**Background**

Flying clubs, schools and hobby pilots need a very small first-person-view (FPV) racing quadcopter for halls and gardens, flown by its own live picture. Beginners hit walls, nets and the floor several times a flight, and often land upside down. It sells from a catalogue, ready to bind to the pilot's radio.

**Goals**

- 90 mm between diagonal rotor axes, the racing class.
- Full thrust of at least 2.5 times the weight for 10 s.
- 0.06 h (3.6 minutes) of racing a pack, at a mean of 44 W.
- A camera that can be set from level to at least 25° up, with a hand tool.
- A steady picture through rolls at 80 m in the open.
- Coloured lights to tell craft apart from behind, and a sound to find one after a crash.
- Electronics that a club helper can reach with small hand tools.

**Constraints**

- 5,000 a year; works cost at most €75 without the pack.
- At most 120 g with its pack; it must fit a case 135 × 135 × 95 mm inside.
- Existing packs: two-cell lithium polymer, 7.4 V, 450 mAh, 55 × 30 × 10 mm, 27 g, with BT3.0 plug (15 A, 30 A for 10 s).
- Replacement boards follow the trade's 20 × 20 mm hole square, 27 mm outside.
- Control at 2.4 GHz; video at 5.8 GHz and 25 mW.
- Loads: 1 N of thrust a rotor; 10 N inward and 10 N upward at an outer corner; 20 N on top in an upside-down landing.
- Dry use, 5 to 35 °C. Walls and nets must not meet the blades from the side.

The maker has milling, turning, moulding, sheet-metal and woodworking shops and its own circuit-board line. Suppliers provide castings, springs, textiles, optics, motors, electronics, laminates and finishing.

# The design

**What four rotors must lift**

At the 120 g limit the craft weighs 1.18 N. Two and a half times that is 2.94 N, or 0.74 N a rotor. The structure must also take a fresh pack's 1 N a rotor, and the crash loads, which are ten times larger and settle most sections.

**The largest disc that fits 90 mm**

A 90 mm diagonal puts neighbouring axes 63.6 mm apart. I choose four-bladed propellers of 50 mm. Each turns in a ring 55 mm outside with a 1 mm wall, which leaves about 1.4 mm at the tips and 8.6 mm between rings.

A 55 mm propeller with the same gap needs 60 mm rings. Only 3.6 mm would then remain between them, too little for a post that takes a screw from each side. A 40 mm propeller fits easily, but ideal power for a given thrust goes with one over the diameter. The mean would rise from 44 to about 55 W, and 3.6 minutes would then take the pack's whole 3.3 Wh.

The propellers are moulded in polycarbonate, two of each hand, so that their torques cancel. The blades are 1.1 mm thick outboard. A thinner blade would be more efficient, but our moulding needs walls of about 1 mm.

**Motor, current and minutes**

Direct drive saves a gearbox. A bought 1104 outrunner of 7,500 rpm a volt gives 60 / (2π × 7,500) = 1.27 mN m an ampere: 6.3 mN m at its rated 5 A and 12.7 at its 10 A peak. I estimate 0.8 N a rotor at 30,000 rpm and 5.5 A, which takes 5.5 × 1.27 = 7.0 mN m. That is above the rating, so it is for bursts only.

Four motors then draw 22 A. The pack's plug bears 15 A, or 30 A for 10 s, so the motor processors hold the craft to 22 A for 10 s and to 15 A after that. At 44 W the pack gives 44 / 7.4 = 5.9 A, and 0.45 Ah lasts 4.5 minutes. A 3.6 minute flight leaves a fifth in reserve.

Thrust pulls each shaft upward against a washer and clip under the lower bearing. The motor screws are M2 × 4. Through the 1.6 mm plate, 5 mm screws would end level with the coils.

**Keeping the blades off walls**

Ducts with 10 mm flared lips would add thrust, but they would make the craft 139 mm wide and run into each other. Plain rings give 63.6 + 55 = 118.6 mm. Their 6 mm band stands from 11.3 to 17.3 mm above the plate, level with the blade tips.

One moulding for all four rings would have to be replaced whole after a crack. Four equal guards in glass-filled nylon (PA6-GF30) make 20,000 a year from one mould, with one slide. Each hangs on three M2 screws: one to an outer bracket, two to posts shared with its neighbours. Brackets and posts are milled from 6061-T6 and anodised, since they hold small threads that are undone for repairs. A key under each foot stops it turning on its single screw.

**A tower that can't stand on the plate**

The camera sits above the boards, between two uprights 24 mm apart. Carried straight down, these would cut through the 27 mm boards. So each guard rises toward the middle in a hump, and the uprights' tabs press into slots there. An arch under the hump clears the boards' corners. On 5 mm spacers the top board would reach 1.1 mm above the arch's crown, and ordinary corners would run into the guards. The lower two boards therefore stand on 4 mm spacers, which bring the top one 2 mm down, to 0.9 mm below the crown.

A looped plate lies outside each upright. Two M2 screws a side pass through loop and upright into a milled frame round the camera. The upper screw is the pivot, and the lower runs in an arc slot whose ends stop the tilt at 0 and 30°. Tightening them holds the setting.

The loops take the upside-down landing. Their tops lie 11.4 mm behind the pivot at level tilt and 16.1 mm near 30°, so 20 N turns the camera up with 0.23 to 0.32 N m. If the screws' friction holds less than that, a hard landing shifts the tilt toward its upper stop. The tightening torque that prevents this must be set before release.

**One laminate for plate and tower**

Carbon laminate is stiffer, at about 50 GPa against 20, but it must be bought in specially. Bare glass-epoxy (FR4), 1.6 mm thick, is drilled and routed on our own board line. The cost aim decides for it, and the frame bends further for that.

The main plate has 3.5 mm diagonal arms, a square of 3.5 mm braces through the motor pads and 3 mm cross arms. Thrust of 1 N, 24.5 mm beyond the centre square, puts 24.5 / (3.5 × 1.6² / 6) = 16 MPa in an arm. The 10 N touch-down acts 52 mm out: 520 / 1.49 = 348 MPa, if one arm took it alone. That is close to the material's 400 MPa lengthwise and just over its 345 MPa crosswise, so the braces and the joined guards must share it. How much they take off the arm is still to be worked out; if too little, the arms must be wider.

**The pack, underneath**

The 30 mm pack won't go between the uprights. It lies lengthwise under the plate, 7 mm ahead of centre to balance the tower and tail. An 8 mm strap through two slotted ears holds it. A 2.5 mm foam pad keeps the 1 mm screw heads off the cells.

**A picture that survives a roll**

A straight aerial fades when the craft banks, and a 60 mm stick above the camera would reach about 117 mm, too tall for the case. I use a three-lobed, circularly polarised antenna on a short stem between the loops. Its lobes are stamped brass strip. One lobe passes through the right loop's hole and stands 2 to 3 mm outside it, where a fall can bend it. That stays open until the lobe gets a cover; a chip on the transmitter keeps the stem from moving far enough inward. Camera and 25 mW transmitter are bought as one unit.

**Boards and leads**

The speed controller lies lowest, nearest the motor wires, then the flight controller, then the receiver with its buzzer. Nylon spacers hold the lower two apart, and four threaded standoffs clamp these and carry the receiver. The 4 mm under the speed controller take the pack lead, 1.8 mm thick, and the main fuse, 3.1 mm. Four addressable lamps sit on a bar across the tail.

Motor wires (26 AWG) follow the diagonal arms. The 20 AWG pack lead is tied to the rear right arm, so that a pull on the plug doesn't reach the solder. The camera's four thin wires pass under an arch in the right upright and flex with the tilt.

**Building it and opening it**

Strap, stack bolts and motors go on the bare plate first, then the boards and the lamp bar. The tower and guards are built aside as one cage, lowered over the stack and held by eight screws from below. The propellers go on after the cage, because the brackets reach under the blades. For repair, the pack and propellers come off, then the eight screws and the camera's plug, and the cage lifts away.

**Check against the brief**

- Diagonal 90 mm: met.
- Case: met; 118.6 × 118.6 mm, and 83 mm high at level tilt, the tallest setting, in 135 × 135 × 95 mm.
- Mass: met, 106 g with its wires, of 120 g allowed.
- Thrust: 4 × 0.8 / 1.04 = 3.1 times the weight by estimate; to be tested.
- 3.6 minutes at 44 W: met by the pack's capacity; the mean power is to be tested in flight.
- Tilt: met, 0 to 30°, with a hex key.
- Picture at 80 m: to be tested.
- Lights and sound: met for the lights, with four coloured lamps facing backward; how far the buzzer carries is to be tested. Both work only as long as the pack stays plugged in and isn't run down.
- Access: met, with 16 screws to undo, and four more and the four standoffs to lift the boards.
- Pack, plug and radio bands: met. The receiver's protocol, which decides whose radios it binds to, is yet to be chosen.
- Board pattern: met for all three boards; the top one's ordinary corners pass under the guards' arch.
- 1 N thrust: met in the arms at 16 MPa.
- Corner loads and upside-down landing: to be tested once the arm's share is known, above all the arms, the pressed tabs and the tilt's grip.
- Blades kept off walls and nets at the sides: met for walls only while the ring keeps its shape. How far a hit bends it into the 1.4 mm gap must be worked out, and the wall thickened if that is too far; to be tested for loose nets, which can fold in over or under the band.
- Dry use at 5 to 35 °C: to be tested, for the motor and speed-controller temperatures at full throttle and 35 °C. Motors and boards are open, which dry use allows.
- Cost: not costed, so the €75 isn't shown; the parts list must be priced before release. Glass-epoxy from our own line, one guard mould, and bought motors and camera serve it.

A shorted board gets past the current limit in the motor processors and can burn. So a 20 A fuse is soldered under the speed controller, where the red lead comes in. The lasting 15 A is three quarters of its rating. That it carries 22 A for 10 s and opens in a short must be tested before release. The 35 mm of lead between plug and fuse have only their insulation; a short there goes unchecked unless the fuse moves up to the plug.

A plain low-voltage cut-off would drop the craft in flight, and a buzzer alone would let a forgotten pack run flat. Cells run flat can catch fire at the next charge. The buzzer therefore warns at 7.0 V, and at 6.6 V, averaged over 5 s, the flight controller makes the craft sink and land. Once the motors have stopped, a transistor on the speed controller switches all boards off at 6.4 V, which silences the buzzer too. The descent is to be tested in flight. A replacement speed controller from the trade usually has neither the fuse nor this transistor. A 20 A fuse must then be put in the red lead, and a forgotten pack can still run flat. This fire hazard remains until the cut-off sits on a part that such a repair leaves in place.

design.py (build123d, millimetres) builds the pieces and their assembly, and ends with product, the parts list, where each made piece names the folder of its shop programs. Its other words: bodies: what moves as one, the first standing still; joins: how the copies of a body hold; joints: a tree, each at 0 in the pose drawn; holds_by: the pair that keeps a setting, or hand, or load; flexible: thin and springy; stops: copies that meet at the end of a range; cables: drawn only; order: each copy with the way it comes from, and how far; show: about six seconds of the product at work; in_place: wound, tied or threaded where it sits; yearly: how many are made in a year; spec: the ratings, loads, sizes and flows of such a product; drives: what moves each axis; balances: it walks, flies, swims or balances. Part 1 of 2:

FILE: design.py
"""Micro FPV racing quadcopter, 90 mm wheelbase. The nose points to -y, the craft's left side to +x."""
import math

from build123d import *


# Screws, all M2
THREAD_D, THREAD_PITCH, CLEAR_D, TAP_DRILL_D, TAP_ROOM, COUNTERSINK_D = 2, 0.4, 2.2, 1.6, 0.8, 2.4
SOCKET_SCREW_L, SOCKET_HEAD_D, SOCKET_HEAD_H, SOCKET_KEY = 7, 3.8, 2, 1.5
FRAME_SCREW_L, CROSS_HEAD_D, CROSS_HEAD_H = 4, 3.6, 1
SUNK_SCREW_L, SUNK_HEAD_D, SUNK_RIM = 5, 3.3, 0.2  # small 90 degree head; only its rim stands above the guard's wall
STACK_BOLT_L, STACK_SCREW_L = 14, 3
GLUE_GAP = 0.3  # play in the glued seats of camera and LED board

# Pack, which lies lengthwise under the plate, so far forward that it balances the tower and the tail
PACK_L, PACK_W, PACK_H, PACK_R, PACK_Y = 55, 30, 10, 2, -7
PAD_L, PAD_W, PAD_R, PAD_T = 32, 26, 2, 2.5
STRAP_W, STRAP_T, STRAP_BEND_R = 8, 1, 0.3

# Main plate
PLATE_T = 1.6
DECK = STRAP_T + PACK_H + PAD_T + PLATE_T  # the plate's top face; heights named _Z count from it
WHEELBASE = 90
MOTOR_XY = WHEELBASE / 2 / math.sqrt(2)
CENTRE_W, ARM_W, BRACE_W, CROSS_ARM_W, CORNER_R = 29, 3.5, 3.5, 3, 0.8
MOTOR_PAD_R, NOSE_R, NOSE_REACH = 8.2, 2.8, 10.6
EAR = [(22, 6), (17, 9.5), (14, 9.5)]
EAR_SLOT_X, EAR_SLOT_W, EAR_SLOT_L = 18.8, 2.8, 10
HOOK = [(8.5, 0), (5.2, 1.5), (5.2, 4.5), (2.2, 4.5), (1, 3.4)]  # band hooks: along and out from a brace's middle
PRONG_X, PRONG_W, PRONG_TAB_W = 16, 5.4, 2.8
REAR_BOSS_R = 2.2  # round the rear post's screw
MOTOR_BOLT_CIRCLE, CLIP_RELIEF_D = 9, 4  # the 1104 motor's foot
CENTRE_WINDOW_D = 13  # lightens the plate under the stack

# Guards; their own heights count from the band's lower edge
GUARD_R, GUARD_WALL, GUARD_BAND, GUARD_Z, GUARD_DRAFT = 27.5, 1, 6, 11.3, 0.5
GUARD_SCREW_DROP = 1.2
GUARD_SCREW_Z = GUARD_Z - GUARD_SCREW_DROP
LUG_ANGLES = (45, 180, -45)
INNER_LUGS = LUG_ANGLES[::2]
LUG = [(0, -3.8), (1.6, -3.1), (3.4, -1.3), (6.5, 0)]
HUMP = [(0, 15.4), (7, 14.9), (11.4, 12.5), (15.5, 8.9), (19, 7), (21.3, 6.3), (23.5, GUARD_BAND)]
ARCH = [(0, 5.6), (7, 4.6), (11.2, 1.7), (13.4, 0)]
TAB_SLOT_W, TAB_SLOT_H, TAB_SLOT_RISE = 3.1, 4.2, 11.2

# Brackets and posts
FITTING_T, FOOT_THREAD_L = 3.6, 3.2
HEAD_H, HEAD_THREAD_L = 3.8, 3.8
HEAD_TOP, HEAD_UNDER = GUARD_SCREW_Z + HEAD_H / 2, GUARD_SCREW_Z - HEAD_H / 2
BRACKET_HEEL, BRACKET_TOE, BRACKET_FOOT_HOLE = 8.7, 13, 10.6  # from the motor's axis
BRACKET_TIP = math.sqrt((GUARD_R - GUARD_WALL) ** 2 - (FITTING_T / 2) ** 2)
BRACKET_TOP = GUARD_SCREW_Z + 2.2  # the blades pass 0.9 above it
BRACKET_KNEE, BRACKET_WAIST, BRACKET_BROW = (BRACKET_HEEL, 5.4), (19.2, 9.7), (21.2, BRACKET_TOP)
BRACKET_THROAT, BRACKET_INSTEP = (17.8, HEAD_UNDER), (BRACKET_TOE, 3.2)
KNEE_R, WAIST_R, BROW_R, THROAT_R, INSTEP_R, CROWN_R = 4.5, 4, 1.5, 10, 4, 1
KEY_L, KEY_W, KEY_H, KEY_CHAMFER, KEY_PLAY = 3.4, 1.2, 1, 0.25, 0.15  # a key under each foot finds its slot in the plate and clocks the piece
POST_STEM_W, POST_NECK_R, POST_TOP_R = 3.4, 2, 1.5
POST_SPAN = 2 * (MOTOR_XY - GUARD_R)

# Motor, size 1104; its heights count from the plate
BELL_D, SLEEVE_WALL, SLEEVE_Z0, SLEEVE_Z1, CAP_RIM_Z, SEAT_Z, SEAT_D = 14, 0.4, 3.2, 9.5, 10.4, 11.8, 8.4
CAP_VENTS, CAP_UNDER_Z = 6, 9.8
BASE_FOOT_H, BASE_ARM_W, BASE_RIM_H, TUBE_D, TUBE_Z = 2.2, 3.4, 0.7, 5, 8.6
STATOR_D, STATOR_H, STATOR_Z, STATOR_TEETH, TOOTH_W, COIL_T = 11, 4, 4.3, 9, 0.9, 0.6
MAGNETS, MAGNET_T, MAGNET_H, MAGNET_Z, MAGNET_ARC = 12, 0.9, 4.6, 4, 25
SHAFT_D, SHAFT_L, GROOVE_D, CLIP_Z, CLIP_T, WASHER_T = 1.5, 15.5, 1, 0.4, 0.3, 0.2
BEARING_D, BEARING_H, BEARING_RACE_D = 4, 2, 2.2  # 681X
BEARING_Z = (CLIP_Z + CLIP_T + WASHER_T, TUBE_Z - BEARING_H)
LEAD_OUT_R, LEAD_OUT_Z = 7.5, 0.9

# Propeller; blade rows: radius, chord, blade angle, thickness, height of the chord's middle
PROP_D, BLADES, HUB_D, HUB_H, PROP_SCREW_PITCH = 50, 4, 9.8, 5, 5
BLADE = [(3.5, 5.4, 36, 1.4, 2.5), (8, 6.8, 33, 1.2, 2.75), (13, 8.1, 30, 1.1, 3.05), (19, 8.9, 27, 1.1, 3.4), (25.5, 8, 25, 1.1, 3.7)]
# The aerofoil: share of the chord behind the nose, and share of the full thickness there. It keeps the mould's least wall of 1 until near its edges
AEROFOIL = [(0.02, 0.5), (0.1, 0.9), (0.3, 1), (0.6, 1), (0.85, 0.8)]
CAMBER, TRAILING_EDGE, ROOT_BLEND = 0.04, 0.3, 0.6
HUB_DRAFT = 0.6
PROP_BORE_D, PROP_BORE_MOUTH_D, PROP_BORE_DEPTH, HUB_CORE_DEPTH = 1.55, 2, 4, 3.6
# Rotors: name, side in x and y, sense of turning from above, angle of the propeller
ROTORS = [("rear right", -1, 1, -1, 173), ("front right", -1, -1, 1, 149), ("rear left", 1, 1, 1, 56), ("front left", 1, -1, -1, 156)]

# Tower
TOWER_T, TOWER_CORNER_R = PLATE_T, 0.55
FRAME_W = 24  # the camera frame, between the uprights
PIVOT_Y, PIVOT_Z, TILT, TILT_MAX, TILT_ARM = 3.2, 41.6, 13, 30, 14.8
# The tabs are a light press fit in the guards' slots: above, below and on their outer faces; their tips butt on the slots' slanted sides
TAB_GRIP, TAB_LEAD_IN, TAB_SHOULDER = 0.08, 0.4, 11
TAB_H, TAB_Z = TAB_SLOT_H + TAB_GRIP, GUARD_Z + TAB_SLOT_RISE
TAB_TIP = FRAME_W / 2 + (TAB_SLOT_W + TAB_GRIP / 2) / math.sqrt(2)
UPRIGHT_FOOT_Z, UPRIGHT_ARCH_Z, UPRIGHT_TOP_Z = 19.6, 22.4, 46.5
UPRIGHT_FRONT, UPRIGHT_REAR = ((-8.3, 25.6), (-3.5, UPRIGHT_TOP_Z)), ((9.3, 25.6), (7, UPRIGHT_TOP_Z))
UPRIGHT_WINDOW = [(0.3, 40.5), (-4.6, 31.4), (6.5, 29.4)]
LOOP_CENTRE, LOOP_R, LOOP_HOLE_R, LOOP_FOOT_R = (11.4, 12.4), 13.8, 11, 2.6
LOOP_LEG = [(-3.5, 0), (9.6, 0)]
LOOP_WINDOW = [(-1.3, -3.3), (6, -3.3), (2.2, -11.2), (-1, -11.2)]

# Camera; its own axes run across, backward and up from the pivot
FRAME_T, FRAME_MARGIN, FRAME_THREAD_L = 4, 2, 5.6  # the tap runs out in the notches
LENS_DROP = TILT_ARM / 2
FRAME_H = TILT_ARM + 2 * FRAME_MARGIN
NOTCH_X, NOTCH_W, NOTCH_DEPTH = 6.4, 2.2, 2.3
RECESS_R, RECESS_BAND, RECESS_DEPTH, RECESS_BLEND = 8.6, 10.4, 0.6, 3
LENS_HOLE_D, LENS_D, LENS_NOSE, LENS_GLASS_D, LENS_BARREL_D = 11.8, 10.8, 4, 5.4, 7
POCKET_W, POCKET_DEPTH, POCKET_R, POCKET_LEAD_IN = 13.2, 1.5, 1.6, 0.3
HOLDER_BACK, CAMERA_BOARD_W, CAMERA_BOARD_H, CAMERA_BOARD_T, TRANSMITTER_FRONT, TRANSMITTER_T = 7.2, 14.5, 13, 0.8, 9.7, 1
STEM_X, STEM_D, STEM_FOOT, STEM_HUB, CORE_D, CORE_TAIL = -4.9, 2.2, -2.5, 7, 0.6, 1.3
SADDLE_W, SADDLE_H = 4, 2.4
STEM_Y = TRANSMITTER_FRONT + TRANSMITTER_T + STEM_D / 2
LOBES, LOBE_AZIMUTH, CORE_HUB, HUB_SPIGOT = 3, 25, 3.8, 0.6
# A lobe is a flat strip: its foot lies on the stem's collar, its bow is folded up, and its tab lies on the core's cap. With the bare core it makes one wave of 5.8 GHz
LOBE_T, LOBE_W, LOBE_BEND_R, LOBE_SLOPE, LOBE_REACH, LOBE_RISE, LOBE_BOW_R, LOBE_TIP_R = 0.3, 0.9, 0.3, 61, 14.2, 13.7, 12.6, 1.5
LOBE_SET_BACK, LOBE_TAB_X = 0.3, -0.35  # the foot's edge from the fold, and the tab's edge beside the core
LOBE_STEP = CORE_HUB / math.sin(math.radians(LOBE_SLOPE))  # along the bow's plane, from the lower fold to the upper
LOBE_TAB_L = LOBE_STEP * math.cos(math.radians(LOBE_SLOPE)) + LOBE_SET_BACK
# Outlines as x, y and the corner's radius; the foot fills a third of the collar, round the stem
LOBE_FOOT = [(LOBE_REACH - LOBE_W, 0, 0), (LOBE_REACH - LOBE_W, -LOBE_SET_BACK, 0.2), (1.2, -LOBE_SET_BACK, 0.2), (0.7, -1.15, 0.5), (-0.5, -1.15, 0.2), (-1.3, -2.6, 0.4),
             (1.2, -2.6, 1.5), (2.6, -LOBE_SET_BACK - LOBE_W, 1), (LOBE_REACH, -LOBE_SET_BACK - LOBE_W, 0.5), (LOBE_REACH, 0, 0)]
LOBE_BOW = [(LOBE_REACH, 0, 0), (LOBE_REACH, LOBE_RISE, LOBE_BOW_R), (LOBE_TAB_X - LOBE_W, LOBE_RISE, LOBE_TIP_R), (LOBE_TAB_X - LOBE_W, LOBE_STEP, 0), (LOBE_TAB_X, LOBE_STEP, 0),
            (LOBE_TAB_X, LOBE_RISE - LOBE_W, LOBE_TIP_R - LOBE_W), (LOBE_REACH - LOBE_W, LOBE_RISE - LOBE_W, LOBE_BOW_R - LOBE_W), (LOBE_REACH - LOBE_W, 0, 0)]
LOBE_TAB = [(LOBE_TAB_X - LOBE_W, 0, 0), (LOBE_TAB_X - LOBE_W, -LOBE_TAB_L, 0.2), (LOBE_TAB_X, -LOBE_TAB_L, 0.2), (LOBE_TAB_X, 0, 0)]

# Boards
BOARD_W, BOARD_T, BOARD_HOLES, BOARD_CORNER = 27, 1, 20, 1.6  # the 20 x 20 stack standard
STANDOFF_L, STANDOFF_AF, SPACER_L, SPACER_D, SPACER_BORE = 5, 4, 4, 3.5, 2.1
ESC_Z, FC_Z, RX_Z = SPACER_L, 2 * SPACER_L + BOARD_T, 2 * (SPACER_L + BOARD_T) + STANDOFF_L  # the receiver's corners pass under the guards' arch
# Micro USB B socket at the flight controller's left edge; it takes an angled plug, whose cable rises between the two left guards
USB_AT, USB_L, USB_W, USB_H, USB_NOSE, USB_WALL, USB_DEPTH = (10.75, 0), 5, 7.5, 2.45, 3.4, 0.3, 3.5
MOTOR_PAD_X, MOTOR_PAD_PITCH = 12.1, 2.4
PACK_PADS = {"red": (-1.8, 10.9), "black": (-5.9, 10.9)}
AERIAL_PAD = (0.2, 12.3)
RECEIVER_EYES = [(6.8 - 1.2 * k, -11.8) for k in range(6)]  # its lead is soldered in from below
BUZZER_AT, BUZZER_W, BUZZER_H = (-0.5, 8.3), 8.5, 4  # CMT-8504
FUSE_AT, FUSE_L, FUSE_W = (1, 7.2), 10.1, 3.1  # under the speed controller, beside the red lead's pad
LED_BAR_L, LED_BAR_H, LED_BAR_SHOULDER, LED_BAR_TOP_L, LED_BAR_Y, LED_BAR_Z = 39.5, 7.6, 0.4, 26.5, 37.2, 0.3
LEDS, LED_PITCH, LED_W, LED_H = 4, 6.8, 5, 1.6  # WS2812B, 5050 case
# JST SH side-entry sockets, 1.0 pitch: board, poles, place, the way the mouth faces, on top or not
SH_PITCH, SH_DEPTH, SH_H, SH_MOUTH, SH_PLUG_IN, SH_PLUG_OUT = 1, 4.25, 2.9, 2.575, 3, 2
SOCKET_Y, SOCKET_X, FRONT_SOCKET_X = 10.3, -2, 3.2
SOCKETS = {
    "esc": ("Speed controller", 6, (SOCKET_X, SOCKET_Y), 90, True),
    "fc to esc": ("Flight controller", 6, (SOCKET_X, SOCKET_Y), 90, True),
    "fc to rx": ("Flight controller", 6, (FRONT_SOCKET_X, -SOCKET_Y), -90, False),
    "fc to camera": ("Flight controller", 4, (-SOCKET_Y, 0), 180, True),
    "rx to led": ("Receiver", 3, (5, SOCKET_Y), 90, False),
    "led": ("LED board", 3, (0, 0.45), 90, False),
}
# Power plug, BT3.0; balance plug, JST XH
POWER_PITCH, POWER_W, POWER_H, POWER_L, POWER_IN, POWER_KEY = 3, 5.6, 3.4, 10.5, 5, (0.6, 1)
SHROUD_W, SHROUD_H, SHROUD_L = 8, 4.8, 6
XH_PITCH, XH_H, XH_L, XH_IN = 2.5, 5.7, 7.75, 5.5
PLUG_GRIP = 0.04
PACK_PLUG_AT, PACK_PLUG_ANGLE, PACK_PLUG_RISE, PACK_PLUG_ROLL = (0.2, 33.8, 5.7), 212, 15, 20
BALANCE_PLUG_Y = -12  # on edge along the pack, just beyond the strap
# Wires of 26, 30, 20 and 32 AWG, and the tie that holds the pack lead to the rear right arm
MOTOR_WIRE, SIGNAL_WIRE, POWER_WIRE, AERIAL_WIRE = 0.9, 0.6, 1.8, 0.4
TIE_REACH, TIE_LEAN, TIE_W, TIE_T, TIE_HEAD = 23.4, 20, 1.8, 0.8, (2.5, 3.4, 3.6)
SLEEVE_AT, SLEEVE_SLOPE, SLEEVE_D, SLEEVE_BORE, SLEEVE_L = (3.6, 25, 5.6), 38, 2.7, 2.2, 3

UP = (Align.CENTER, Align.CENTER, Align.MIN)
DOWN = (Align.CENTER, Align.CENTER, Align.MAX)


def both_sides(half):
    """An outline that is symmetric about x = 0, from the points of its right half."""
    return [*half, *[(-x, y) for x, y in reversed(half) if x]]


def wave(half):
    """A smooth edge that is symmetric about x = 0, from left to right."""
    return [*[(-x, y) for x, y in reversed(half[1:])], *half]


def near(sketch, *points):
    """The sketch's corners that lie nearest to the points."""
    return [sketch.vertices().sort_by_distance((*p, 0))[0] for p in points]


def sharp_corners(sketch):
    """The sketch's corners at which two edges don't run into each other smoothly."""
    ends = [(edge @ t, edge % t) for edge in sketch.edges() for t in (0, 1)]
    ways = lambda corner: [way for at, way in ends if (at - Vector(corner)).length < 1e-4]
    return [corner for corner in sketch.vertices() if abs(ways(corner)[0].dot(ways(corner)[1])) < 0.9999]


def rounded_outline(corners):
    """A face through corners that each have a radius of their own, or none."""
    with BuildSketch(mode=Mode.PRIVATE) as outline:
        Polygon(*[corner[:2] for corner in corners], align=None)
        for x, y, radius in corners:
            if radius:
                fillet(near(outline, (x, y)), radius)
    return outline.sketch


def tapped_hole(length, sink=(COUNTERSINK_D - THREAD_D) / 2):
    """What drill, countersink and tap take out for a blind M2 hole, downward from the origin."""
    floor, mouth = -length - TAP_ROOM, [(THREAD_D / 2, -sink), (THREAD_D / 2 + sink, 0)] if sink else [(THREAD_D / 2, 0)]
    with BuildPart(mode=Mode.PRIVATE) as hole:
        with BuildSketch(Plane.XZ):
            Polygon((0, 0), (0, floor - 0.3 * TAP_DRILL_D), (TAP_DRILL_D / 2, floor), (TAP_DRILL_D / 2, -length), (THREAD_D / 2, -length), *mouth, align=None)
        revolve(axis=Axis.Z)
    return hole.part


def foot_key():
    """The key under a bracket's or a post's foot, with its lead-in."""
    with BuildPart(mode=Mode.PRIVATE) as key:
        with BuildSketch():
            SlotOverall(KEY_L, KEY_W)
        extrude(amount=-KEY_H)
        chamfer(key.edges().group_by(Axis.Z)[0], KEY_CHAMFER)
    return key.part


def make_main_plate():
    with BuildPart() as plate:
        with BuildSketch() as outline:
            Rectangle(2 * MOTOR_XY + BRACE_W, 2 * MOTOR_XY + BRACE_W)
            Rectangle(2 * MOTOR_XY - BRACE_W, 2 * MOTOR_XY - BRACE_W, mode=Mode.SUBTRACT)
            Rectangle(CENTRE_W, CENTRE_W)
            for turn in (0, 90):
                Rectangle(2 * MOTOR_XY, CROSS_ARM_W, rotation=turn)
                Rectangle(WHEELBASE, ARM_W, rotation=turn + 45)
            Polygon(*both_sides([*[(x, -y) for x, y in reversed(EAR)], *EAR]), align=None)
            flank = math.acos((MOTOR_PAD_R - NOSE_R) / NOSE_REACH)
            root = (MOTOR_PAD_R * math.cos(flank), MOTOR_PAD_R * math.sin(flank))
            tip = (NOSE_REACH + NOSE_R * math.cos(flank), NOSE_R * math.sin(flank))
            with PolarLocations(WHEELBASE / 2, 4, 45):  # motor pads, each with a nose for its bracket
                Circle(MOTOR_PAD_R)
                Polygon((root[0], -root[1]), (tip[0], -tip[1]), tip, root, align=None)
                with Locations((NOSE_REACH, 0)):
                    Circle(NOSE_R)
            with Locations(*[Rot(Z=turn) * Pos(0, MOTOR_XY) for turn in (90, 180, 270)]):
                Polygon(*both_sides(HOOK), align=None)
            with Locations((0, MOTOR_XY)):
                Circle(REAR_BOSS_R)
            with Locations((PRONG_X, MOTOR_XY), (-PRONG_X, MOTOR_XY)):
                Rectangle(PRONG_W, LED_BAR_Y - MOTOR_XY, align=(Align.CENTER, Align.MIN))
            fillet([v for v in sharp_corners(outline) if abs(v.Y - LED_BAR_Y) > 0.01], CORNER_R)
            with Locations((PRONG_X, LED_BAR_Y), (-PRONG_X, LED_BAR_Y)):  # tabs for the LED board, relieved at their roots
                Rectangle(PRONG_TAB_W, 2 * BOARD_T + 0.4)
                with GridLocations(PRONG_TAB_W + 2 * TOWER_CORNER_R, 0, 2, 1):
                    Circle(TOWER_CORNER_R, mode=Mode.SUBTRACT)
            with GridLocations(2 * EAR_SLOT_X, 0, 2, 1):
                RectangleRounded(EAR_SLOT_W, EAR_SLOT_L, CORNER_R, mode=Mode.SUBTRACT)
            Circle(CENTRE_WINDOW_D / 2, mode=Mode.SUBTRACT)
            with Locations(*[ON_DECK.inverse() * foot for foot in FEET]):
                SlotOverall(KEY_L + KEY_PLAY, KEY_W + KEY_PLAY, mode=Mode.SUBTRACT)
        extrude(amount=PLATE_T)
        with GridLocations(2 * MOTOR_XY, 2 * MOTOR_XY, 2, 2):
            Hole(CLIP_RELIEF_D / 2)
        with Locations(*PLATE_HOLES):
            Hole(CLEAR_D / 2)
    return plate.part


def guard_wave(half, floor):
    """What lies under the guard's hump or arch, seen from the ring's middle."""
    with BuildSketch(Plane.YZ, mode=Mode.PRIVATE) as under:
        with BuildLine():
            edge = Spline(*wave(half))
            Polyline(edge @ 1, (half[-1][0], floor), (-half[-1][0], floor), edge @ 0)
        make_face()
    return under.sketch


def guard_ring():
    """The guard without its slot and holes; the hump lies toward +x."""
    lean = math.tan(math.radians(GUARD_DRAFT))
    low, high, bore = LUG[0][1] - 1, HUMP[0][1] + 1, GUARD_R - GUARD_WALL
    with BuildPart() as guard:
        with BuildSketch(Plane.XY):
            Rectangle(3 * GUARD_R, 3 * GUARD_R)
        extrude(amount=GUARD_BAND)
        extrude(guard_wave(HUMP, 0), amount=GUARD_R + 1, dir=(1, 0, 0))  # the hump that carries the tower
        extrude(guard_wave(ARCH, low), amount=GUARD_R + 1, dir=(1, 0, 0), mode=Mode.SUBTRACT)  # the arch that clears the stack
        for lug in [Plane.YZ.rotated((0, 0, turn)).offset(bore - 2) for turn in LUG_ANGLES]:
            with BuildSketch(lug):
                with BuildLine():
                    rim = Spline(*wave(LUG), tangents=((1, -0.1), (1, 0.1)))
                    Polyline(rim @ 1, (LUG[-1][0], 0.05), (-LUG[-1][0], 0.05), rim @ 0)
                make_face()
            extrude(amount=GUARD_WALL + 3, dir=lug.z_dir)
        with BuildSketch(Plane.XZ):  # the wall, drafted from the band's lower edge
            Polygon((bore - low * lean, low), (GUARD_R + low * lean, low), (GUARD_R, 0), (GUARD_R - high * lean, high), (bore - high * lean, high), align=None)
        revolve(axis=Axis.Z, mode=Mode.INTERSECT)
    return guard.part


def lug_seat(turn):
    """Where a lug's screw seats, facing out of its hole: the inner lugs' from within the ring, the outer lug's from without."""
    radius, facing = (GUARD_R - GUARD_WALL, -90) if turn in INNER_LUGS else (GUARD_R, 90)
    return Rot(Z=turn) * Pos(radius, 0, -GUARD_SCREW_DROP) * Rot(Y=facing)


def make_guard():
    with BuildPart() as guard:
        add(guard_ring())
        with BuildSketch(Plane.YZ):
            with Locations((0, TAB_SLOT_RISE)):
                Rectangle(TAB_SLOT_W, TAB_SLOT_H)
        extrude(amount=GUARD_R + 1, mode=Mode.SUBTRACT)
        with Locations(*[Rot(Z=turn) * Pos(GUARD_R, 0, -GUARD_SCREW_DROP) * Rot(Y=90) for turn in LUG_ANGLES]):
            Cylinder(CLEAR_D / 2, 4 * GUARD_WALL, mode=Mode.SUBTRACT)
        with Locations(*[lug_seat(turn) for turn in INNER_LUGS]):
            CounterSinkHole(CLEAR_D / 2, SUNK_HEAD_D / 2, GUARD_WALL, 90)
    return guard.part


def bracket_outline(under=0):
    """The bracket's side; its foot goes on below the plate's face by under, which is the stock for its key."""
    return rounded_outline([(BRACKET_HEEL, -under, 0), (BRACKET_TOE, -under, 0), (*BRACKET_INSTEP, INSTEP_R), (*BRACKET_THROAT, THROAT_R), (BRACKET_TIP, HEAD_UNDER, 0),
                            (BRACKET_TIP, BRACKET_TOP, 0), (*BRACKET_BROW, BROW_R), (*BRACKET_WAIST, WAIST_R), (*BRACKET_KNEE, KNEE_R)])


def make_guard_bracket():
    side = Plane.XZ * bracket_outline()
    with BuildPart() as bracket:
        extrude(side, amount=FITTING_T / 2, both=True)
        with BuildSketch(Plane.YZ):  # the raised head's edges are rounded
            with Locations((0, BRACKET_TOP)):
                Rectangle(2 * FITTING_T, 2 * CROWN_R)
                RectangleRounded(FITTING_T, 3 * CROWN_R, CROWN_R, align=(Align.CENTER, Align.MAX), mode=Mode.SUBTRACT)
        extrude(amount=GUARD_R, mode=Mode.SUBTRACT)
        with Locations((BRACKET_FOOT_HOLE, 0)):
            add(foot_key())
        with Locations(Pos(BRACKET_FOOT_HOLE, 0, -KEY_H) * Rot(X=180)):
            add(tapped_hole(KEY_H + FOOT_THREAD_L, sink=0), mode=Mode.SUBTRACT)
        with Locations(Plane.YZ.offset(BRACKET_TIP).location * Pos(0, GUARD_SCREW_Z)):
            add(tapped_hole(HEAD_THREAD_L), mode=Mode.SUBTRACT)
    return bracket.part


def post_outline(under=0):
    with BuildSketch() as side:
        Polygon(*both_sides([(POST_STEM_W / 2, -under), (POST_STEM_W / 2, HEAD_UNDER), (POST_SPAN / 2, HEAD_UNDER), (POST_SPAN / 2, HEAD_TOP)]), align=None)
        fillet(near(side, (POST_STEM_W / 2, HEAD_UNDER), (-POST_STEM_W / 2, HEAD_UNDER)), POST_NECK_R)
    return side.sketch


def make_guard_post():
    with BuildPart() as post:
        extrude(Plane.XZ * post_outline(), amount=FITTING_T / 2, both=True)
        fillet(post.edges().filter_by(Axis.X).group_by(Axis.Z)[-1], POST_TOP_R)
        add(foot_key())
        with Locations(Pos(0, 0, -KEY_H) * Rot(X=180)):
            add(tapped_hole(KEY_H + FOOT_THREAD_L, sink=0), mode=Mode.SUBTRACT)
        with Locations(*[Plane((side * POST_SPAN / 2, 0, GUARD_SCREW_Z), z_dir=(side, 0, 0)) for side in (1, -1)]):
            CounterSinkHole(THREAD_D / 2, COUNTERSINK_D / 2, POST_SPAN / 2, 90)
    return post.part


def make_upright():
    """Lies flat: x runs backward, y up from the plate."""
    under, over = TAB_Z - TAB_H / 2, TAB_Z + TAB_H / 2
    tab = [(TAB_SHOULDER, UPRIGHT_FOOT_Z), (TAB_SHOULDER, under), (TAB_TIP, under), (TAB_TIP, over), (TAB_SHOULDER, over), (TAB_SHOULDER, UPRIGHT_REAR[0][1])]
    arch = [(-7.5, UPRIGHT_FOOT_Z), (-5, UPRIGHT_ARCH_Z), (5, UPRIGHT_ARCH_Z), (7.5, UPRIGHT_FOOT_Z)]  # lets the camera's lead out
    play = math.degrees((CLEAR_D - THREAD_D) / 2 / TILT_ARM)
    with BuildPart() as upright:
        with BuildSketch() as side:
            Polygon(*arch, *tab, *UPRIGHT_REAR, *reversed(UPRIGHT_FRONT), *[(-x, y) for x, y in reversed(tab)], align=None)
            fillet(near(side, UPRIGHT_FRONT[1], UPRIGHT_REAR[1]), 4)
            fillet(near(side, UPRIGHT_FRONT[0], UPRIGHT_REAR[0], *arch), 1.8)
            fillet(near(side, *[(s * TAB_SHOULDER, y) for s in (1, -1) for y in (under, over)]), TOWER_CORNER_R)
            chamfer(near(side, *[(s * TAB_TIP, y) for s in (1, -1) for y in (under, over)]), TAB_LEAD_IN)
        extrude(amount=TOWER_T)
        with BuildSketch() as window:
            Polygon(*UPRIGHT_WINDOW, align=None)
            fillet(window.vertices(), CORNER_R)
        extrude(amount=TOWER_T, mode=Mode.SUBTRACT)
        with BuildSketch():  # its ends are the tilt's stops
            SlotArc(Edge.make_circle(TILT_ARM, Plane((PIVOT_Y, PIVOT_Z, 0)), 270 - TILT_MAX + play, 270 - play), CLEAR_D)
        extrude(amount=TOWER_T, mode=Mode.SUBTRACT)
        with Locations((PIVOT_Y, PIVOT_Z)):
            Hole(CLEAR_D / 2)
    return upright.part


def make_loop_plate():
    """Lies flat: x runs backward, y up from the pivot."""
    rear = LOOP_LEG[1][0]
    with BuildPart() as loop:
        with BuildSketch() as side:
            Polygon((LOOP_CENTRE[0] - LOOP_R, LOOP_CENTRE[1]), LOOP_LEG[0], (-LOOP_FOOT_R, -TILT_ARM - LOOP_FOOT_R), (1.9, -TILT_ARM - LOOP_FOOT_R), LOOP_LEG[1], LOOP_CENTRE, align=None)
            with Locations(LOOP_CENTRE):
                Circle(LOOP_R)
            fillet(side.vertices().group_by(Axis.Y)[0], 2.4)
            fillet(near(side, (rear, -1)), 3)
            with Locations(LOOP_CENTRE):
                Circle(LOOP_HOLE_R, mode=Mode.SUBTRACT)
        extrude(amount=TOWER_T)
        with BuildSketch() as window:
            Polygon(*reversed(LOOP_WINDOW), align=None)
            fillet(window.vertices(), CORNER_R)
        extrude(amount=TOWER_T, mode=Mode.SUBTRACT)
        with Locations((0, 0), (0, -TILT_ARM)):
            Hole(CLEAR_D / 2)
    return loop.part


def camera_plane(back):
    """A plane across the lens's axis, so far behind the pivot, that faces forward."""
    return Plane((0, back, -LENS_DROP), x_dir=(1, 0, 0), z_dir=(0, -1, 0))


def recess_outline():
    with BuildSketch() as recess:
        Circle(RECESS_R)
        Rectangle(FRAME_W + 6, RECESS_BAND)
        fillet([v for v in sharp_corners(recess) if abs(v.X) < RECESS_R], RECESS_BLEND)
    return recess.sketch


def make_camera_frame():
    with BuildPart() as frame:
        with BuildSketch(camera_plane(FRAME_T / 2)):
            Rectangle(FRAME_W, FRAME_H)
            with GridLocations(2 * NOTCH_X, FRAME_H, 2, 2):
                SlotOverall(2 * NOTCH_DEPTH, NOTCH_W, rotation=90, mode=Mode.SUBTRACT)
            Circle(LENS_HOLE_D / 2, mode=Mode.SUBTRACT)
        extrude(amount=FRAME_T)
        extrude(camera_plane(-FRAME_T / 2) * recess_outline(), amount=-RECESS_DEPTH, mode=Mode.SUBTRACT)
        with BuildSketch(camera_plane(FRAME_T / 2)):  # keys the camera against turning
            RectangleRounded(POCKET_W, POCKET_W, POCKET_R)
        extrude(amount=POCKET_DEPTH, mode=Mode.SUBTRACT)
        chamfer(frame.faces().sort_by(Axis.Y)[-1].inner_wires()[0].edges(), POCKET_LEAD_IN)
        for side in (1, -1):
            with Locations(*[Plane((side * FRAME_W / 2, 0, z), z_dir=(side, 0, 0)) for z in (0, -TILT_ARM)]):
                add(tapped_hole(FRAME_THREAD_L), mode=Mode.SUBTRACT)
    return frame.part


def blade_point(row, behind, side=0.0):
    """A point of a blade's section, for a propeller that turns anticlockwise: on the camber line, or above it by that share of the thickness."""
    _, chord, angle, thickness, height = row
    along, above = chord * (0.5 - behind), 4 * CAMBER * chord * behind * (1 - behind) + side * thickness
    return Vector(along, above).rotate(Axis.Z, angle) + Vector(0, height)


def make_propeller_anticlockwise():
    with BuildPart() as blade:
        for row in BLADE:
            back, face = ([*[blade_point(row, behind, side * share / 2) for behind, share in AEROFOIL], blade_point(row, 1) + (0, side * TRAILING_EDGE / 2)] for side in (1, -1))
            with BuildSketch(Plane.YZ.offset(row[0])):
                with BuildLine():
                    Spline(*reversed(back), blade_point(row, 0), *face)
                    Line(face[-1], back[-1])
                make_face()
        loft()
        Cylinder(PROP_D / 2, 3 * HUB_H, rotation=(0, 0, 45), mode=Mode.INTERSECT)
    with BuildPart() as propeller:
        with BuildSketch(Plane.XY.offset(HUB_H / 2).rotated((0, 0, 45))):
            Circle(HUB_D / 2)
        extrude(amount=HUB_H / 2, both=True, taper=HUB_DRAFT)
        fillet(propeller.edges().group_by(Axis.Z)[-1], 0.4)
        with PolarLocations(0, BLADES):
            add(blade.part)
        fillet(propeller.edges().filter_by(GeomType.BSPLINE).filter_by(lambda e: math.hypot((e @ 0.5).X, (e @ 0.5).Y) < HUB_D / 2 + 0.01), ROOT_BLEND)
        with GridLocations(PROP_SCREW_PITCH, 0, 2, 1):
            Hole(CLEAR_D / 2)
        with BuildSketch():  # cored like the screw holes, so that all blades fill alike
            with GridLocations(0, PROP_SCREW_PITCH, 1, 2):
                Circle(CLEAR_D / 2)
        extrude(amount=HUB_CORE_DEPTH, taper=HUB_DRAFT, mode=Mode.SUBTRACT)
        with Locations(Rot(X=180)):  # centres on the motor's 1.5 shaft
            CounterSinkHole(PROP_BORE_D / 2, PROP_BORE_MOUTH_D / 2, PROP_BORE_DEPTH, 90)
    return propeller.part


def make_propeller_clockwise():
    with BuildPart() as propeller:
        add(make_propeller_anticlockwise())
        mirror(about=Plane.XZ, mode=Mode.REPLACE)
    return propeller.part


def make_antenna_lobe():
    outer = LOBE_BEND_R + LOBE_T
    fold = Pos(0, 0, outer) * Rot(X=LOBE_SLOPE) * Pos(0, 0, -outer)
    step = Pos(0, LOBE_TAB_L - LOBE_SET_BACK, CORE_HUB)
    flats = [(place * rounded_outline(corners), Plane(place).z_dir) for place, corners in ((Pos(), LOBE_FOOT), (fold, LOBE_BOW), (step, LOBE_TAB))]
    with BuildPart() as lobe:
        for flat, up in flats:
            extrude(flat, amount=LOBE_T, dir=up)
        for start in (Vector(LOBE_REACH, 0, 0), step.position + (LOBE_TAB_X, 0, 0)):  # the two folds
            with BuildSketch(Plane(start, x_dir=(1, 0, 0), z_dir=(0, -1, 0))):
                Rectangle(LOBE_W, LOBE_T, align=(Align.MAX, Align.MIN))
            revolve(axis=Axis(start + (0, 0, outer), (1, 0, 0)), revolution_arc=LOBE_SLOPE)
    return lobe.part


def stack_board(corner):
    with BuildPart() as board:
        with BuildSketch() as outline:
            Rectangle(BOARD_W, BOARD_W)
            chamfer(outline.vertices(), corner)
        extrude(amount=BOARD_T)
        with Locations(*STACK_HOLES):
            Hole(CLEAR_D / 2)
    return board.part


def make_speed_controller():
    return stack_board(BOARD_CORNER)


def make_flight_controller():
    return stack_board(BOARD_CORNER)


def make_receiver():
    return stack_board(BOARD_CORNER)


def make_led_board():
    with BuildPart() as board:
        with BuildSketch():
            Polygon(*both_sides([(LED_BAR_L / 2, -LED_BAR_H / 2), (LED_BAR_L / 2, LED_BAR_SHOULDER), (LED_BAR_TOP_L / 2, LED_BAR_H / 2)]), align=None)
            with Locations(*[(x, -LED_BAR_Z - PLATE_T / 2) for x in (PRONG_X, -PRONG_X)]):
                RectangleRounded(PRONG_TAB_W + 0.8, PLATE_T + GLUE_GAP, 0.5, mode=Mode.SUBTRACT)
        extrude(amount=BOARD_T)
    return board.part


def make_pack_pad():
    with BuildPart() as pad:
        with BuildSketch():  # keeps the stack's screw heads off the cells
            RectangleRounded(PAD_L, PAD_W, PAD_R)
        extrude(amount=PAD_T)
    return pad.part


# The bought motor, part by part; its leads leave at 45 degrees
def make_motor_base():
    with BuildPart() as base:
        with BuildSketch():
            Rectangle(BELL_D, BASE_ARM_W)
            Rectangle(BASE_ARM_W, BELL_D)
            Circle(TUBE_D / 2 + 0.6)
            Circle(BELL_D / 2, mode=Mode.INTERSECT)
        extrude(amount=BASE_FOOT_H)
        with BuildSketch(Plane.XY.offset(BASE_FOOT_H)):
            Circle(BELL_D / 2)
            Circle(BELL_D / 2 - 1, mode=Mode.SUBTRACT)
        extrude(amount=BASE_RIM_H)
        Cylinder(TUBE_D / 2, TUBE_Z, align=UP)
        Cylinder(TUBE_D / 2 + 0.3, STATOR_Z, align=UP)  # the stator's shoulder
        Hole(BEARING_D / 2 - 0.4)
        Cylinder(BEARING_D / 2, BEARING_Z[0] + BEARING_H, align=UP, mode=Mode.SUBTRACT)
        with Locations((0, 0, BEARING_Z[1])):
            Cylinder(BEARING_D / 2, BEARING_H, align=UP, mode=Mode.SUBTRACT)
        with PolarLocations(MOTOR_BOLT_CIRCLE / 2, 4):
            Hole(THREAD_D / 2)
    return base.part


def make_stator_core():
    with BuildPart() as core:
        with BuildSketch(Plane.XY.offset(STATOR_Z)):
            Circle(STATOR_D / 2)
            Circle(STATOR_D / 2 - 0.45, mode=Mode.SUBTRACT)
            with PolarLocations(STATOR_D / 2, STATOR_TEETH, 180 / STATOR_TEETH):
                Rectangle(1.6, 0.8, mode=Mode.SUBTRACT)
            with PolarLocations(0, STATOR_TEETH):
                Rectangle(STATOR_D / 2 - 0.2, TOOTH_W, align=(Align.MIN, Align.CENTER))
            Circle(TUBE_D / 2 + 0.6)
            Circle(TUBE_D / 2, mode=Mode.SUBTRACT)
        extrude(amount=STATOR_H)
    return core.part


def make_stator_winding():
    inner, outer, overhang = TUBE_D / 2 + 0.7, STATOR_D / 2 - 0.6, 0.9
    with BuildPart() as coil:
        with BuildSketch(Plane.YZ.offset(inner)):
            with Locations((0, STATOR_Z + STATOR_H / 2)):
                RectangleRounded(TOOTH_W + 2 * COIL_T, STATOR_H + 2 * overhang, 0.9)
                Rectangle(TOOTH_W, STATOR_H, mode=Mode.SUBTRACT)
        extrude(amount=outer - inner)
    with BuildPart() as winding:
        with PolarLocations(0, STATOR_TEETH):
            add(coil.part)
        with BuildSketch(Plane.XY.offset(STATOR_Z - overhang - 0.1)):  # the links between the coils
            Circle(inner + 0.5)
            Circle(inner - 0.1, mode=Mode.SUBTRACT)
        extrude(amount=0.5)
        with BuildSketch(Plane.XZ.rotated((0, 0, 45))):  # the three leads in their sleeve
            Polygon((4, 0.3), (LEAD_OUT_R, 0.3), (LEAD_OUT_R, 1.5), (5.2, 1.5), (4.6, STATOR_Z - 0.5), (3.4, STATOR_Z - 0.5), align=None)
        extrude(amount=1.3, both=True)
    return winding.part


def make_bearing_outer_ring():
    with BuildPart() as ring:
        Cylinder(BEARING_D / 2, BEARING_H, align=UP)
        with Locations((0, 0, 0), (0, 0, BEARING_H)):  # the shields lie below the faces
            Cylinder(BEARING_D / 2 - 0.35, 0.3, mode=Mode.SUBTRACT)
        Hole(BEARING_RACE_D / 2 + 0.03)
    return ring.part


def make_bearing_inner_ring():
    with BuildPart() as ring:
        Cylinder(BEARING_RACE_D / 2, BEARING_H, align=UP)
        Hole(SHAFT_D / 2)
    return ring.part


def make_bell_cap():
    inside = BELL_D / 2 - SLEEVE_WALL
    with BuildPart() as cap:
        with BuildSketch(Plane.XZ):
            Polygon((SHAFT_D / 2, TUBE_Z), (BEARING_RACE_D / 2, TUBE_Z), (1.4, CAP_UNDER_Z), (inside - 0.5, CAP_UNDER_Z), (inside - 0.5, TUBE_Z), (inside, TUBE_Z), (inside, SLEEVE_Z1),
                    (BELL_D / 2, SLEEVE_Z1), (BELL_D / 2, CAP_RIM_Z), (SEAT_D / 2, SEAT_Z), (SHAFT_D / 2, SEAT_Z), align=None)
        revolve(axis=Axis.Z)
        with BuildSketch(Plane.XY.offset(CAP_UNDER_Z)) as vents:
            Circle(inside - 0.3)
            Circle(SEAT_D / 2 - 0.1, mode=Mode.SUBTRACT)
            with PolarLocations(inside - 1, CAP_VENTS):
                Rectangle(5, 1.4, mode=Mode.SUBTRACT)
            fillet(vents.vertices(), 0.6)
        extrude(amount=SEAT_Z - CAP_UNDER_Z, mode=Mode.SUBTRACT)
        with GridLocations(PROP_SCREW_PITCH, 0, 2, 1):
            Hole(THREAD_D / 2)
    return cap.part


def make_bell_sleeve():
    with BuildPart() as sleeve:
        with BuildSketch(Plane.XY.offset(SLEEVE_Z0)):
            Circle(BELL_D / 2)
            Circle(BELL_D / 2 - SLEEVE_WALL, mode=Mode.SUBTRACT)
        extrude(amount=SLEEVE_Z1 - SLEEVE_Z0)
    return sleeve.part


def make_rotor_magnet():
    with BuildPart() as magnet:
        with BuildSketch(Plane.XZ):
            with Locations((BELL_D / 2 - SLEEVE_WALL, MAGNET_Z)):
                Rectangle(MAGNET_T, MAGNET_H, align=(Align.MAX, Align.MIN))
        revolve(axis=Axis.Z, revolution_arc=MAGNET_ARC)
    return magnet.part


def make_motor_shaft():
    with BuildPart() as shaft:
        Cylinder(SHAFT_D / 2, SHAFT_L, align=UP)
        chamfer(shaft.edges().group_by(Axis.Z)[-1], 0.3)
        with BuildSketch(Plane.XY.offset(CLIP_Z)):
            Circle(SHAFT_D / 2)
            Circle(GROOVE_D / 2, mode=Mode.SUBTRACT)
        extrude(amount=CLIP_T, mode=Mode.SUBTRACT)
    return shaft.part


def make_shaft_washer():
    with BuildPart() as washer:
        with BuildSketch(Plane.XY.offset(CLIP_Z + CLIP_T)):
            Circle(BEARING_RACE_D / 2 + 0.1)
            Circle(SHAFT_D / 2, mode=Mode.SUBTRACT)
        extrude(amount=WASHER_T)
    return washer.part


def make_shaft_clip():
    with BuildPart() as clip:
        with BuildSketch(Plane.XY.offset(CLIP_Z)):
            Circle(SHAFT_D)
            Circle(GROOVE_D / 2, mode=Mode.SUBTRACT)
            Polygon((0, -0.3), (2, -1), (2, 1), (0, 0.3), align=None, mode=Mode.SUBTRACT)
        extrude(amount=CLIP_T)
    return clip.part


# The bought camera with its transmitter
def make_lens_holder():
    with BuildPart() as holder:
        with BuildSketch(camera_plane(HOLDER_BACK)):
            RectangleRounded(POCKET_W - GLUE_GAP, POCKET_W - GLUE_GAP, POCKET_R)
        extrude(amount=HOLDER_BACK - FRAME_T / 2 + POCKET_DEPTH)
        with BuildSketch(camera_plane(FRAME_T / 2 + 0.1)):
            RectangleRounded(FRAME_W - 1.5, FRAME_H - 2, 1)
        extrude(amount=-2)
        with BuildSketch(camera_plane(FRAME_T / 2)):
            Circle((LENS_HOLE_D - GLUE_GAP) / 2)
        extrude(amount=FRAME_T - 1)
        with BuildSketch(camera_plane(HOLDER_BACK)):
            Circle(LENS_BARREL_D / 2)  # M7 lens thread
        extrude(amount=HOLDER_BACK + FRAME_T, mode=Mode.SUBTRACT)
    return holder.part


def make_lens_barrel():
    with BuildPart() as barrel:
        with BuildSketch(camera_plane(-1)):
            Circle(LENS_D / 2)
        extrude(amount=LENS_NOSE - 1)
        chamfer(barrel.edges().group_by(Axis.Y)[0], 0.5)
        with BuildSketch(camera_plane(-1)):
            Circle(LENS_BARREL_D / 2)
        extrude(amount=-6)
        for diameter, depth in ((LENS_D - 2, 0.4), (LENS_GLASS_D, 2), (3, 10)):
            with BuildSketch(camera_plane(-LENS_NOSE)):
                Circle(diameter / 2)
            extrude(amount=-depth, mode=Mode.SUBTRACT)
    return barrel.part


def make_lens_glass():
    with BuildPart() as glass:
        with BuildSketch(Plane.XY.offset(-LENS_DROP)):
            with BuildLine():
                dome = TangentArc((0, -LENS_NOSE), (LENS_GLASS_D / 2, 0.7 - LENS_NOSE), tangent=(1, 0))
                Polyline(dome @ 1, (LENS_GLASS_D / 2, 2 - LENS_NOSE), (0, 2 - LENS_NOSE), dome @ 0)
            make_face()
        revolve(axis=Axis((0, 0, -LENS_DROP), (0, 1, 0)))
    return glass.part


def make_camera_board():
    with BuildPart() as board:
        with BuildSketch(camera_plane(HOLDER_BACK)):
            Rectangle(CAMERA_BOARD_W, CAMERA_BOARD_H)
        extrude(amount=-CAMERA_BOARD_T)
        with BuildSketch(camera_plane(HOLDER_BACK)):  # quarter-inch sensor
            Rectangle(4.8, 4.2)
        extrude(amount=0.8)
        with BuildSketch(camera_plane(TRANSMITTER_FRONT)):  # pin strips to the transmitter
            with Locations((6, -2), (-6, -2)):
                Rectangle(1.3, 5)
        extrude(amount=TRANSMITTER_FRONT - HOLDER_BACK - CAMERA_BOARD_T)
    return board.part


def make_transmitter_board():
    rear = camera_plane(TRANSMITTER_FRONT + TRANSMITTER_T)
    with BuildPart() as board:
        with BuildSketch(rear):
            Rectangle(CAMERA_BOARD_W, CAMERA_BOARD_H)
            with Locations((STEM_X, CAMERA_BOARD_H / 2)):  # the antenna's tab
                Rectangle(5.4, 7)
        extrude(amount=TRANSMITTER_T)
        with BuildSketch(rear):
            with Locations((0, -2.5)):
                Rectangle(6, 6)
        extrude(amount=-0.9)
        with BuildSketch(rear):  # band and channel lamps
            with Locations((0, 2.4)):
                with GridLocations(1.1, 1.6, 8, 2):
                    Rectangle(0.6, 1.1)
        extrude(amount=-0.45)
        with BuildSketch(rear):  # the chip beside the button
            with Locations((0, CAMERA_BOARD_H / 2 - 1.4)):
                Rectangle(3, 2.4)
        extrude(amount=-0.9)
    return board.part


def make_channel_button():
    with BuildPart() as button:
        Box(4.6, 1.6, 2.3, align=(Align.CENTER, Align.MIN, Align.MAX))
        with Locations((0, 0.8, 0)):
            Box(1.8, 0.9, 1, align=UP)
    return button.part

def make_antenna_stem():
    with BuildPart() as stem:
        with Locations((0, 0, STEM_FOOT)):
            Cylinder(STEM_D / 2, STEM_HUB - STEM_FOOT + HUB_SPIGOT, align=UP)
        with Locations((0, 0, STEM_HUB)):  # soldering collar
            Cylinder(STEM_D / 2 + 0.9, 0.8, align=DOWN)
        with BuildSketch(Plane.XY.offset(STEM_FOOT)):  # the saddle that is soldered to the transmitter
            SlotOverall(SADDLE_W, STEM_D)
            Rectangle(SADDLE_W, STEM_D / 2, align=(Align.CENTER, Align.MAX))
        extrude(amount=SADDLE_H)
        Hole(CORE_D / 2)  # shield and PTFE are drawn as one
    return stem.part


def make_antenna_core():
    with BuildPart() as core:
        with Locations((0, 0, STEM_HUB + CORE_HUB)):
            Cylinder(STEM_D / 2 - 0.05, 0.8, align=DOWN)
            fillet(core.edges().group_by(Axis.Z)[0], 0.6)
        with Locations((0, 0, STEM_FOOT)):
            Cylinder(CORE_D / 2, STEM_HUB + CORE_HUB - STEM_FOOT + HUB_SPIGOT, align=UP)
        with BuildSketch(Plane.YZ):  # the bared end, bent to the transmitter's output pad
            Polygon((CORE_D / 2, STEM_FOOT), (-CORE_D / 2, STEM_FOOT), (-STEM_D / 2, STEM_FOOT - CORE_TAIL / 2), (-STEM_D / 2, STEM_FOOT - CORE_TAIL), (CORE_D / 2, STEM_FOOT - CORE_TAIL / 3), align=None)
        extrude(amount=CORE_D / 2, both=True)
    return core.part


# Other bought parts
def make_socket_screw():
    with BuildPart() as screw:
        Cylinder(SOCKET_HEAD_D / 2, SOCKET_HEAD_H, align=UP)
        chamfer(screw.edges().group_by(Axis.Z)[-1], 0.2)
        Cylinder(THREAD_D / 2, SOCKET_SCREW_L, align=DOWN)
        chamfer(screw.edges().group_by(Axis.Z)[0], 0.24)
        with BuildSketch(Plane.XY.offset(SOCKET_HEAD_H)):
            RegularPolygon(SOCKET_KEY / 2, 6, major_radius=False)
        extrude(amount=-1.1, mode=Mode.SUBTRACT)
    return screw.part


def cross_screw(length):
    with BuildPart() as screw:
        Cylinder(CROSS_HEAD_D / 2, CROSS_HEAD_H, align=UP)
        fillet(screw.edges().group_by(Axis.Z)[-1], 0.6)
        Cylinder(THREAD_D / 2, length, align=DOWN)
        chamfer(screw.edges().group_by(Axis.Z)[0], 0.24)
        with BuildSketch(Plane.XZ, Plane.YZ):
            Polygon(*both_sides([(0.4, 0.1), (1.1, CROSS_HEAD_H)]), align=None)
        extrude(amount=0.25, both=True, mode=Mode.SUBTRACT)
    return screw.part


def make_sunk_screw():
    """Its origin is where the head's cone ends, level with the wall."""
    cone, tip = (SUNK_HEAD_D - THREAD_D) / 2, SUNK_RIM - SUNK_SCREW_L
    with BuildPart() as screw:
        with BuildSketch(Plane.XZ):
            Polygon((0, tip), (THREAD_D / 2, tip), (THREAD_D / 2, -cone), (SUNK_HEAD_D / 2, 0), (SUNK_HEAD_D / 2, SUNK_RIM), (0, SUNK_RIM), align=None)
        revolve(axis=Axis.Z)
        chamfer(screw.edges().group_by(Axis.Z)[0], 0.24)
        with BuildSketch(Plane.XZ, Plane.YZ):
            Polygon(*both_sides([(0.4, -cone), (1.1, SUNK_RIM)]), align=None)
        extrude(amount=0.25, both=True, mode=Mode.SUBTRACT)
    return screw.part


def make_standoff():
    with BuildPart() as spacer:
        with BuildSketch():
            RegularPolygon(STANDOFF_AF / 2, 6, major_radius=False, rotation=30)
        extrude(amount=STANDOFF_L)
        Hole(THREAD_D / 2)
    return spacer.part


def make_spacer():
    with BuildPart() as spacer:
        Cylinder(SPACER_D / 2, SPACER_L, align=UP)
        Hole(SPACER_BORE / 2)
    return spacer.part


def make_usb_socket():
    """Micro USB B receptacle, 6.9 x 1.85 inside; its mouth faces +x."""
    mouth = Plane((USB_NOSE, 0, USB_H / 2), x_dir=(0, 1, 0), z_dir=(1, 0, 0))
    with BuildPart() as socket:
        with BuildSketch(mouth) as shell:
            Rectangle(USB_W, USB_H)
            chamfer(shell.vertices().group_by(Axis.Y)[0], 0.9)
        extrude(amount=-USB_L)
        with BuildSketch(mouth):
            add(shell.sketch_local)
            offset(amount=-USB_WALL, kind=Kind.INTERSECTION)
            with Locations((0, 0.35)):  # the tongue with the contacts
                Rectangle(5, 0.6, mode=Mode.SUBTRACT)
        extrude(amount=-USB_DEPTH, mode=Mode.SUBTRACT)
    return socket.part


def make_cable_tie():
    """Round an arm and the two wires beside it, which cross the strap aslant."""
    lean = math.radians(TIE_LEAN)
    width, height = ARM_W + 2 * POWER_WIRE, PLATE_T / math.cos(lean) + TIE_W * math.tan(lean)
    with BuildPart() as tie:
        with BuildSketch(Plane.XZ):
            RectangleRounded(width + 2 * TIE_T, height + 2 * TIE_T, TIE_T)
            Rectangle(width, height, mode=Mode.SUBTRACT)
        extrude(amount=TIE_W / 2, both=True)
        with Locations((width / 2 + TIE_T / 2, 0, 0)):  # the head, with the tail cut flush
            Box(*TIE_HEAD, align=(Align.MIN, Align.CENTER, Align.CENTER))
        fillet(tie.edges().group_by(Axis.X)[-1], TIE_T / 3)
    return tie.part


def make_lead_sleeve():
    with BuildPart() as sleeve:
        Cylinder(SLEEVE_D / 2, SLEEVE_L)
        Hole(SLEEVE_BORE / 2)
    return sleeve.part


def signal_socket(poles):
    """JST SM0nB-SRSS-TB; its mouth faces +x."""
    with BuildPart() as socket:
        with Locations((SH_MOUTH, 0, 0)):
            Box(SH_DEPTH, poles * SH_PITCH + 2, SH_H, align=(Align.MAX, Align.CENTER, Align.MIN))
        with BuildSketch(Plane.YZ.offset(SH_MOUTH)):
            plug_section(poles)
        extrude(amount=-SH_PLUG_IN, mode=Mode.SUBTRACT)
    return socket.part


def plug_section(poles, grip=0):
    """A plug's nose, keyed by a rib along each side."""
    half = (poles * SH_PITCH + grip) / 2
    Polygon(*both_sides([(half + 0.55, 0.5), (half + 0.55, 1.3), (half + 0.15, 1.3), (half + 0.15, SH_H - 0.5)]), align=None)


def signal_plug(poles):
    """JST SHR-0nV-S-B, as it sits in its socket."""
    with BuildPart() as plug:
        with BuildSketch(Plane.YZ.offset(SH_MOUTH)):
            plug_section(poles, PLUG_GRIP)
        extrude(amount=-SH_PLUG_IN)
        with Locations((SH_MOUTH, 0, SH_H / 2)):
            Box(SH_PLUG_OUT, poles * SH_PITCH + 2, SH_H - 0.1, align=(Align.MIN, Align.CENTER, Align.CENTER))
        with BuildSketch(Plane.YZ.offset(SH_MOUTH + SH_PLUG_OUT)):
            with Locations((0, SH_H / 2)):
                with GridLocations(SH_PITCH, 0, poles, 1):
                    Rectangle(0.7, 1.2)
        extrude(amount=-0.4, mode=Mode.SUBTRACT)
    return plug.part


def power_nose(grip=0):
    """The section in which the power plug's halves meet, keyed by a rib on one side."""
    with BuildSketch(Plane.YZ) as nose:
        Rectangle(POWER_W + grip, POWER_H)
        with Locations((POWER_W / 2, 0)):
            Rectangle(*POWER_KEY, align=(Align.MIN, Align.CENTER))
    return nose.sketch


def make_pack_plug():
    """The pack's half of the power plug; its mouth faces +x. The contacts aren't drawn"""
    with BuildPart() as plug:
        Box(POWER_L, POWER_W, POWER_H, align=(Align.MAX, Align.CENTER, Align.CENTER))
        Box(SHROUD_L, SHROUD_W, SHROUD_H, align=(Align.MAX, Align.CENTER, Align.CENTER))
        extrude(power_nose(), amount=-POWER_IN, mode=Mode.SUBTRACT)
        with Locations((-0.8, 0, SHROUD_H / 2)):  # the finger's hollow
            Box(SHROUD_L, POWER_W, 0.6, align=(Align.MAX, Align.CENTER, Align.CENTER), mode=Mode.SUBTRACT)
    return plug.part


def make_lead_plug():
    with BuildPart() as plug:
        extrude(power_nose(PLUG_GRIP), amount=-POWER_IN)
        Box(POWER_L - POWER_IN, POWER_W, POWER_H, align=(Align.MIN, Align.CENTER, Align.CENTER))
        with Locations(*[(1.4, side * POWER_PITCH / 2, POWER_H / 2) for side in (1, -1)]):  # windows over the contacts' lances
            Box(1.8, 0.8, 1, mode=Mode.SUBTRACT)
    return plug.part


def make_balance_plug():
    with BuildPart() as plug:
        Box(XH_IN, 3 * XH_PITCH + 0.8, XH_H - 1.6, align=(Align.MAX, Align.CENTER, Align.CENTER))
        with Locations((0, 0, XH_H / 2 - 0.8)):  # key
            Box(XH_IN, 1, 0.7, align=(Align.MAX, Align.CENTER, Align.MIN))
        Box(XH_L - XH_IN, 3 * XH_PITCH + 2.3, XH_H, align=(Align.MIN, Align.CENTER, Align.CENTER))
    return plug.part


def make_buzzer():
    with BuildPart() as buzzer:
        with BuildSketch() as case:
            Rectangle(BUZZER_W, BUZZER_W)
            chamfer(case.vertices(), 0.8)
        extrude(amount=BUZZER_H)
        with Locations((0, 0, BUZZER_H)):
            Hole(0.6, 1)
    return buzzer.part


def make_fuse():
    with BuildPart() as fuse:
        Box(FUSE_L, FUSE_W, FUSE_W, align=UP)
    return fuse.part


def make_led():
    with BuildPart() as led:
        Box(LED_W, LED_W, LED_H, align=UP)
        with Locations((0, 0, LED_H)):
            Hole(2, 0.25)
        with GridLocations(3.3, LED_W, 2, 2):
            Box(0.9, 0.6, 0.9, align=UP)
    return led.part


def make_pack():
    with BuildPart() as pack:
        with BuildSketch(Plane.XZ):
            RectangleRounded(PACK_W, PACK_H, PACK_R)
        extrude(amount=PACK_L / 2, both=True)
        chamfer(pack.edges().filter_by(lambda e: abs((e @ 0.5).Y) > PACK_L / 2 - 0.1), 1)
    return pack.part


def make_pack_strap():
    """Over the plate, down through both ears' slots and round the pack."""
    at_slot = EAR_SLOT_X - EAR_SLOT_W / 2 + STRAP_BEND_R
    with BuildPart() as strap:
        with BuildSketch(Plane.XZ) as inside:
            Polygon(*both_sides([(PACK_W / 2 - 0.3, STRAP_T), (at_slot, DECK - PLATE_T), (at_slot, DECK)]), align=None)
            fillet(inside.vertices().group_by(Axis.Y)[0], PACK_R)
            fillet(inside.vertices().group_by(Axis.Y)[-1], STRAP_BEND_R)
        extrude(offset(inside.sketch, STRAP_T, mode=Mode.PRIVATE), amount=STRAP_W / 2, both=True)
        extrude(inside.sketch, amount=STRAP_W / 2, both=True, mode=Mode.SUBTRACT)
    return strap.part


# Places
def polar(radius, degrees):
    return radius * math.cos(math.radians(degrees)), radius * math.sin(math.radians(degrees))


def xyz(place, *point):
    return [round(v, 3) for v in (place * Pos(*point)).position]


def way(place, *direction):
    return [round(v, 4) for v in (place * Pos(*direction)).position - place.position]


ON_DECK = Pos(0, 0, DECK)
OUTWARD = [math.degrees(math.atan2(sy, sx)) for _, sx, sy, _, _ in ROTORS]
AXES = [ON_DECK * Pos(sx * MOTOR_XY, sy * MOTOR_XY) for _, sx, sy, _, _ in ROTORS]
STATORS = [axis * Rot(Z=out + 135) for axis, out in zip(AXES, OUTWARD)]
BELLS = [axis * Rot(Z=rotor[4]) for axis, rotor in zip(AXES, ROTORS)]
BRACKETS = [axis * Rot(Z=out) for axis, out in zip(AXES, OUTWARD)]
GUARDS = [bracket * Rot(Z=180) * Pos(0, 0, GUARD_Z) for bracket in BRACKETS]
POSTS = [ON_DECK * Rot(Z=turn) * Pos(0, MOTOR_XY) for turn in (0, 180, 90, 270)]  # rear, front, right, left
STACK_HOLES = [(sx * BOARD_HOLES / 2, sy * BOARD_HOLES / 2) for _, sx, sy, _, _ in ROTORS]
MOTOR_HOLES = [tuple(xyz(axis, *polar(MOTOR_BOLT_CIRCLE / 2, turn))[:2]) for axis in AXES for turn in range(0, 360, 90)]
FEET = [*[bracket * Pos(BRACKET_FOOT_HOLE) for bracket in BRACKETS], *POSTS]
FOOT_HOLES = [tuple(xyz(foot, 0, 0)[:2]) for foot in FEET]
PLATE_HOLES = STACK_HOLES + MOTOR_HOLES + FOOT_HOLES
OUTER_SCREWS = [guard * lug_seat(LUG_ANGLES[1]) for guard in GUARDS]
INNER_SCREWS = [guard * lug_seat(turn) for guard in GUARDS for turn in INNER_LUGS]
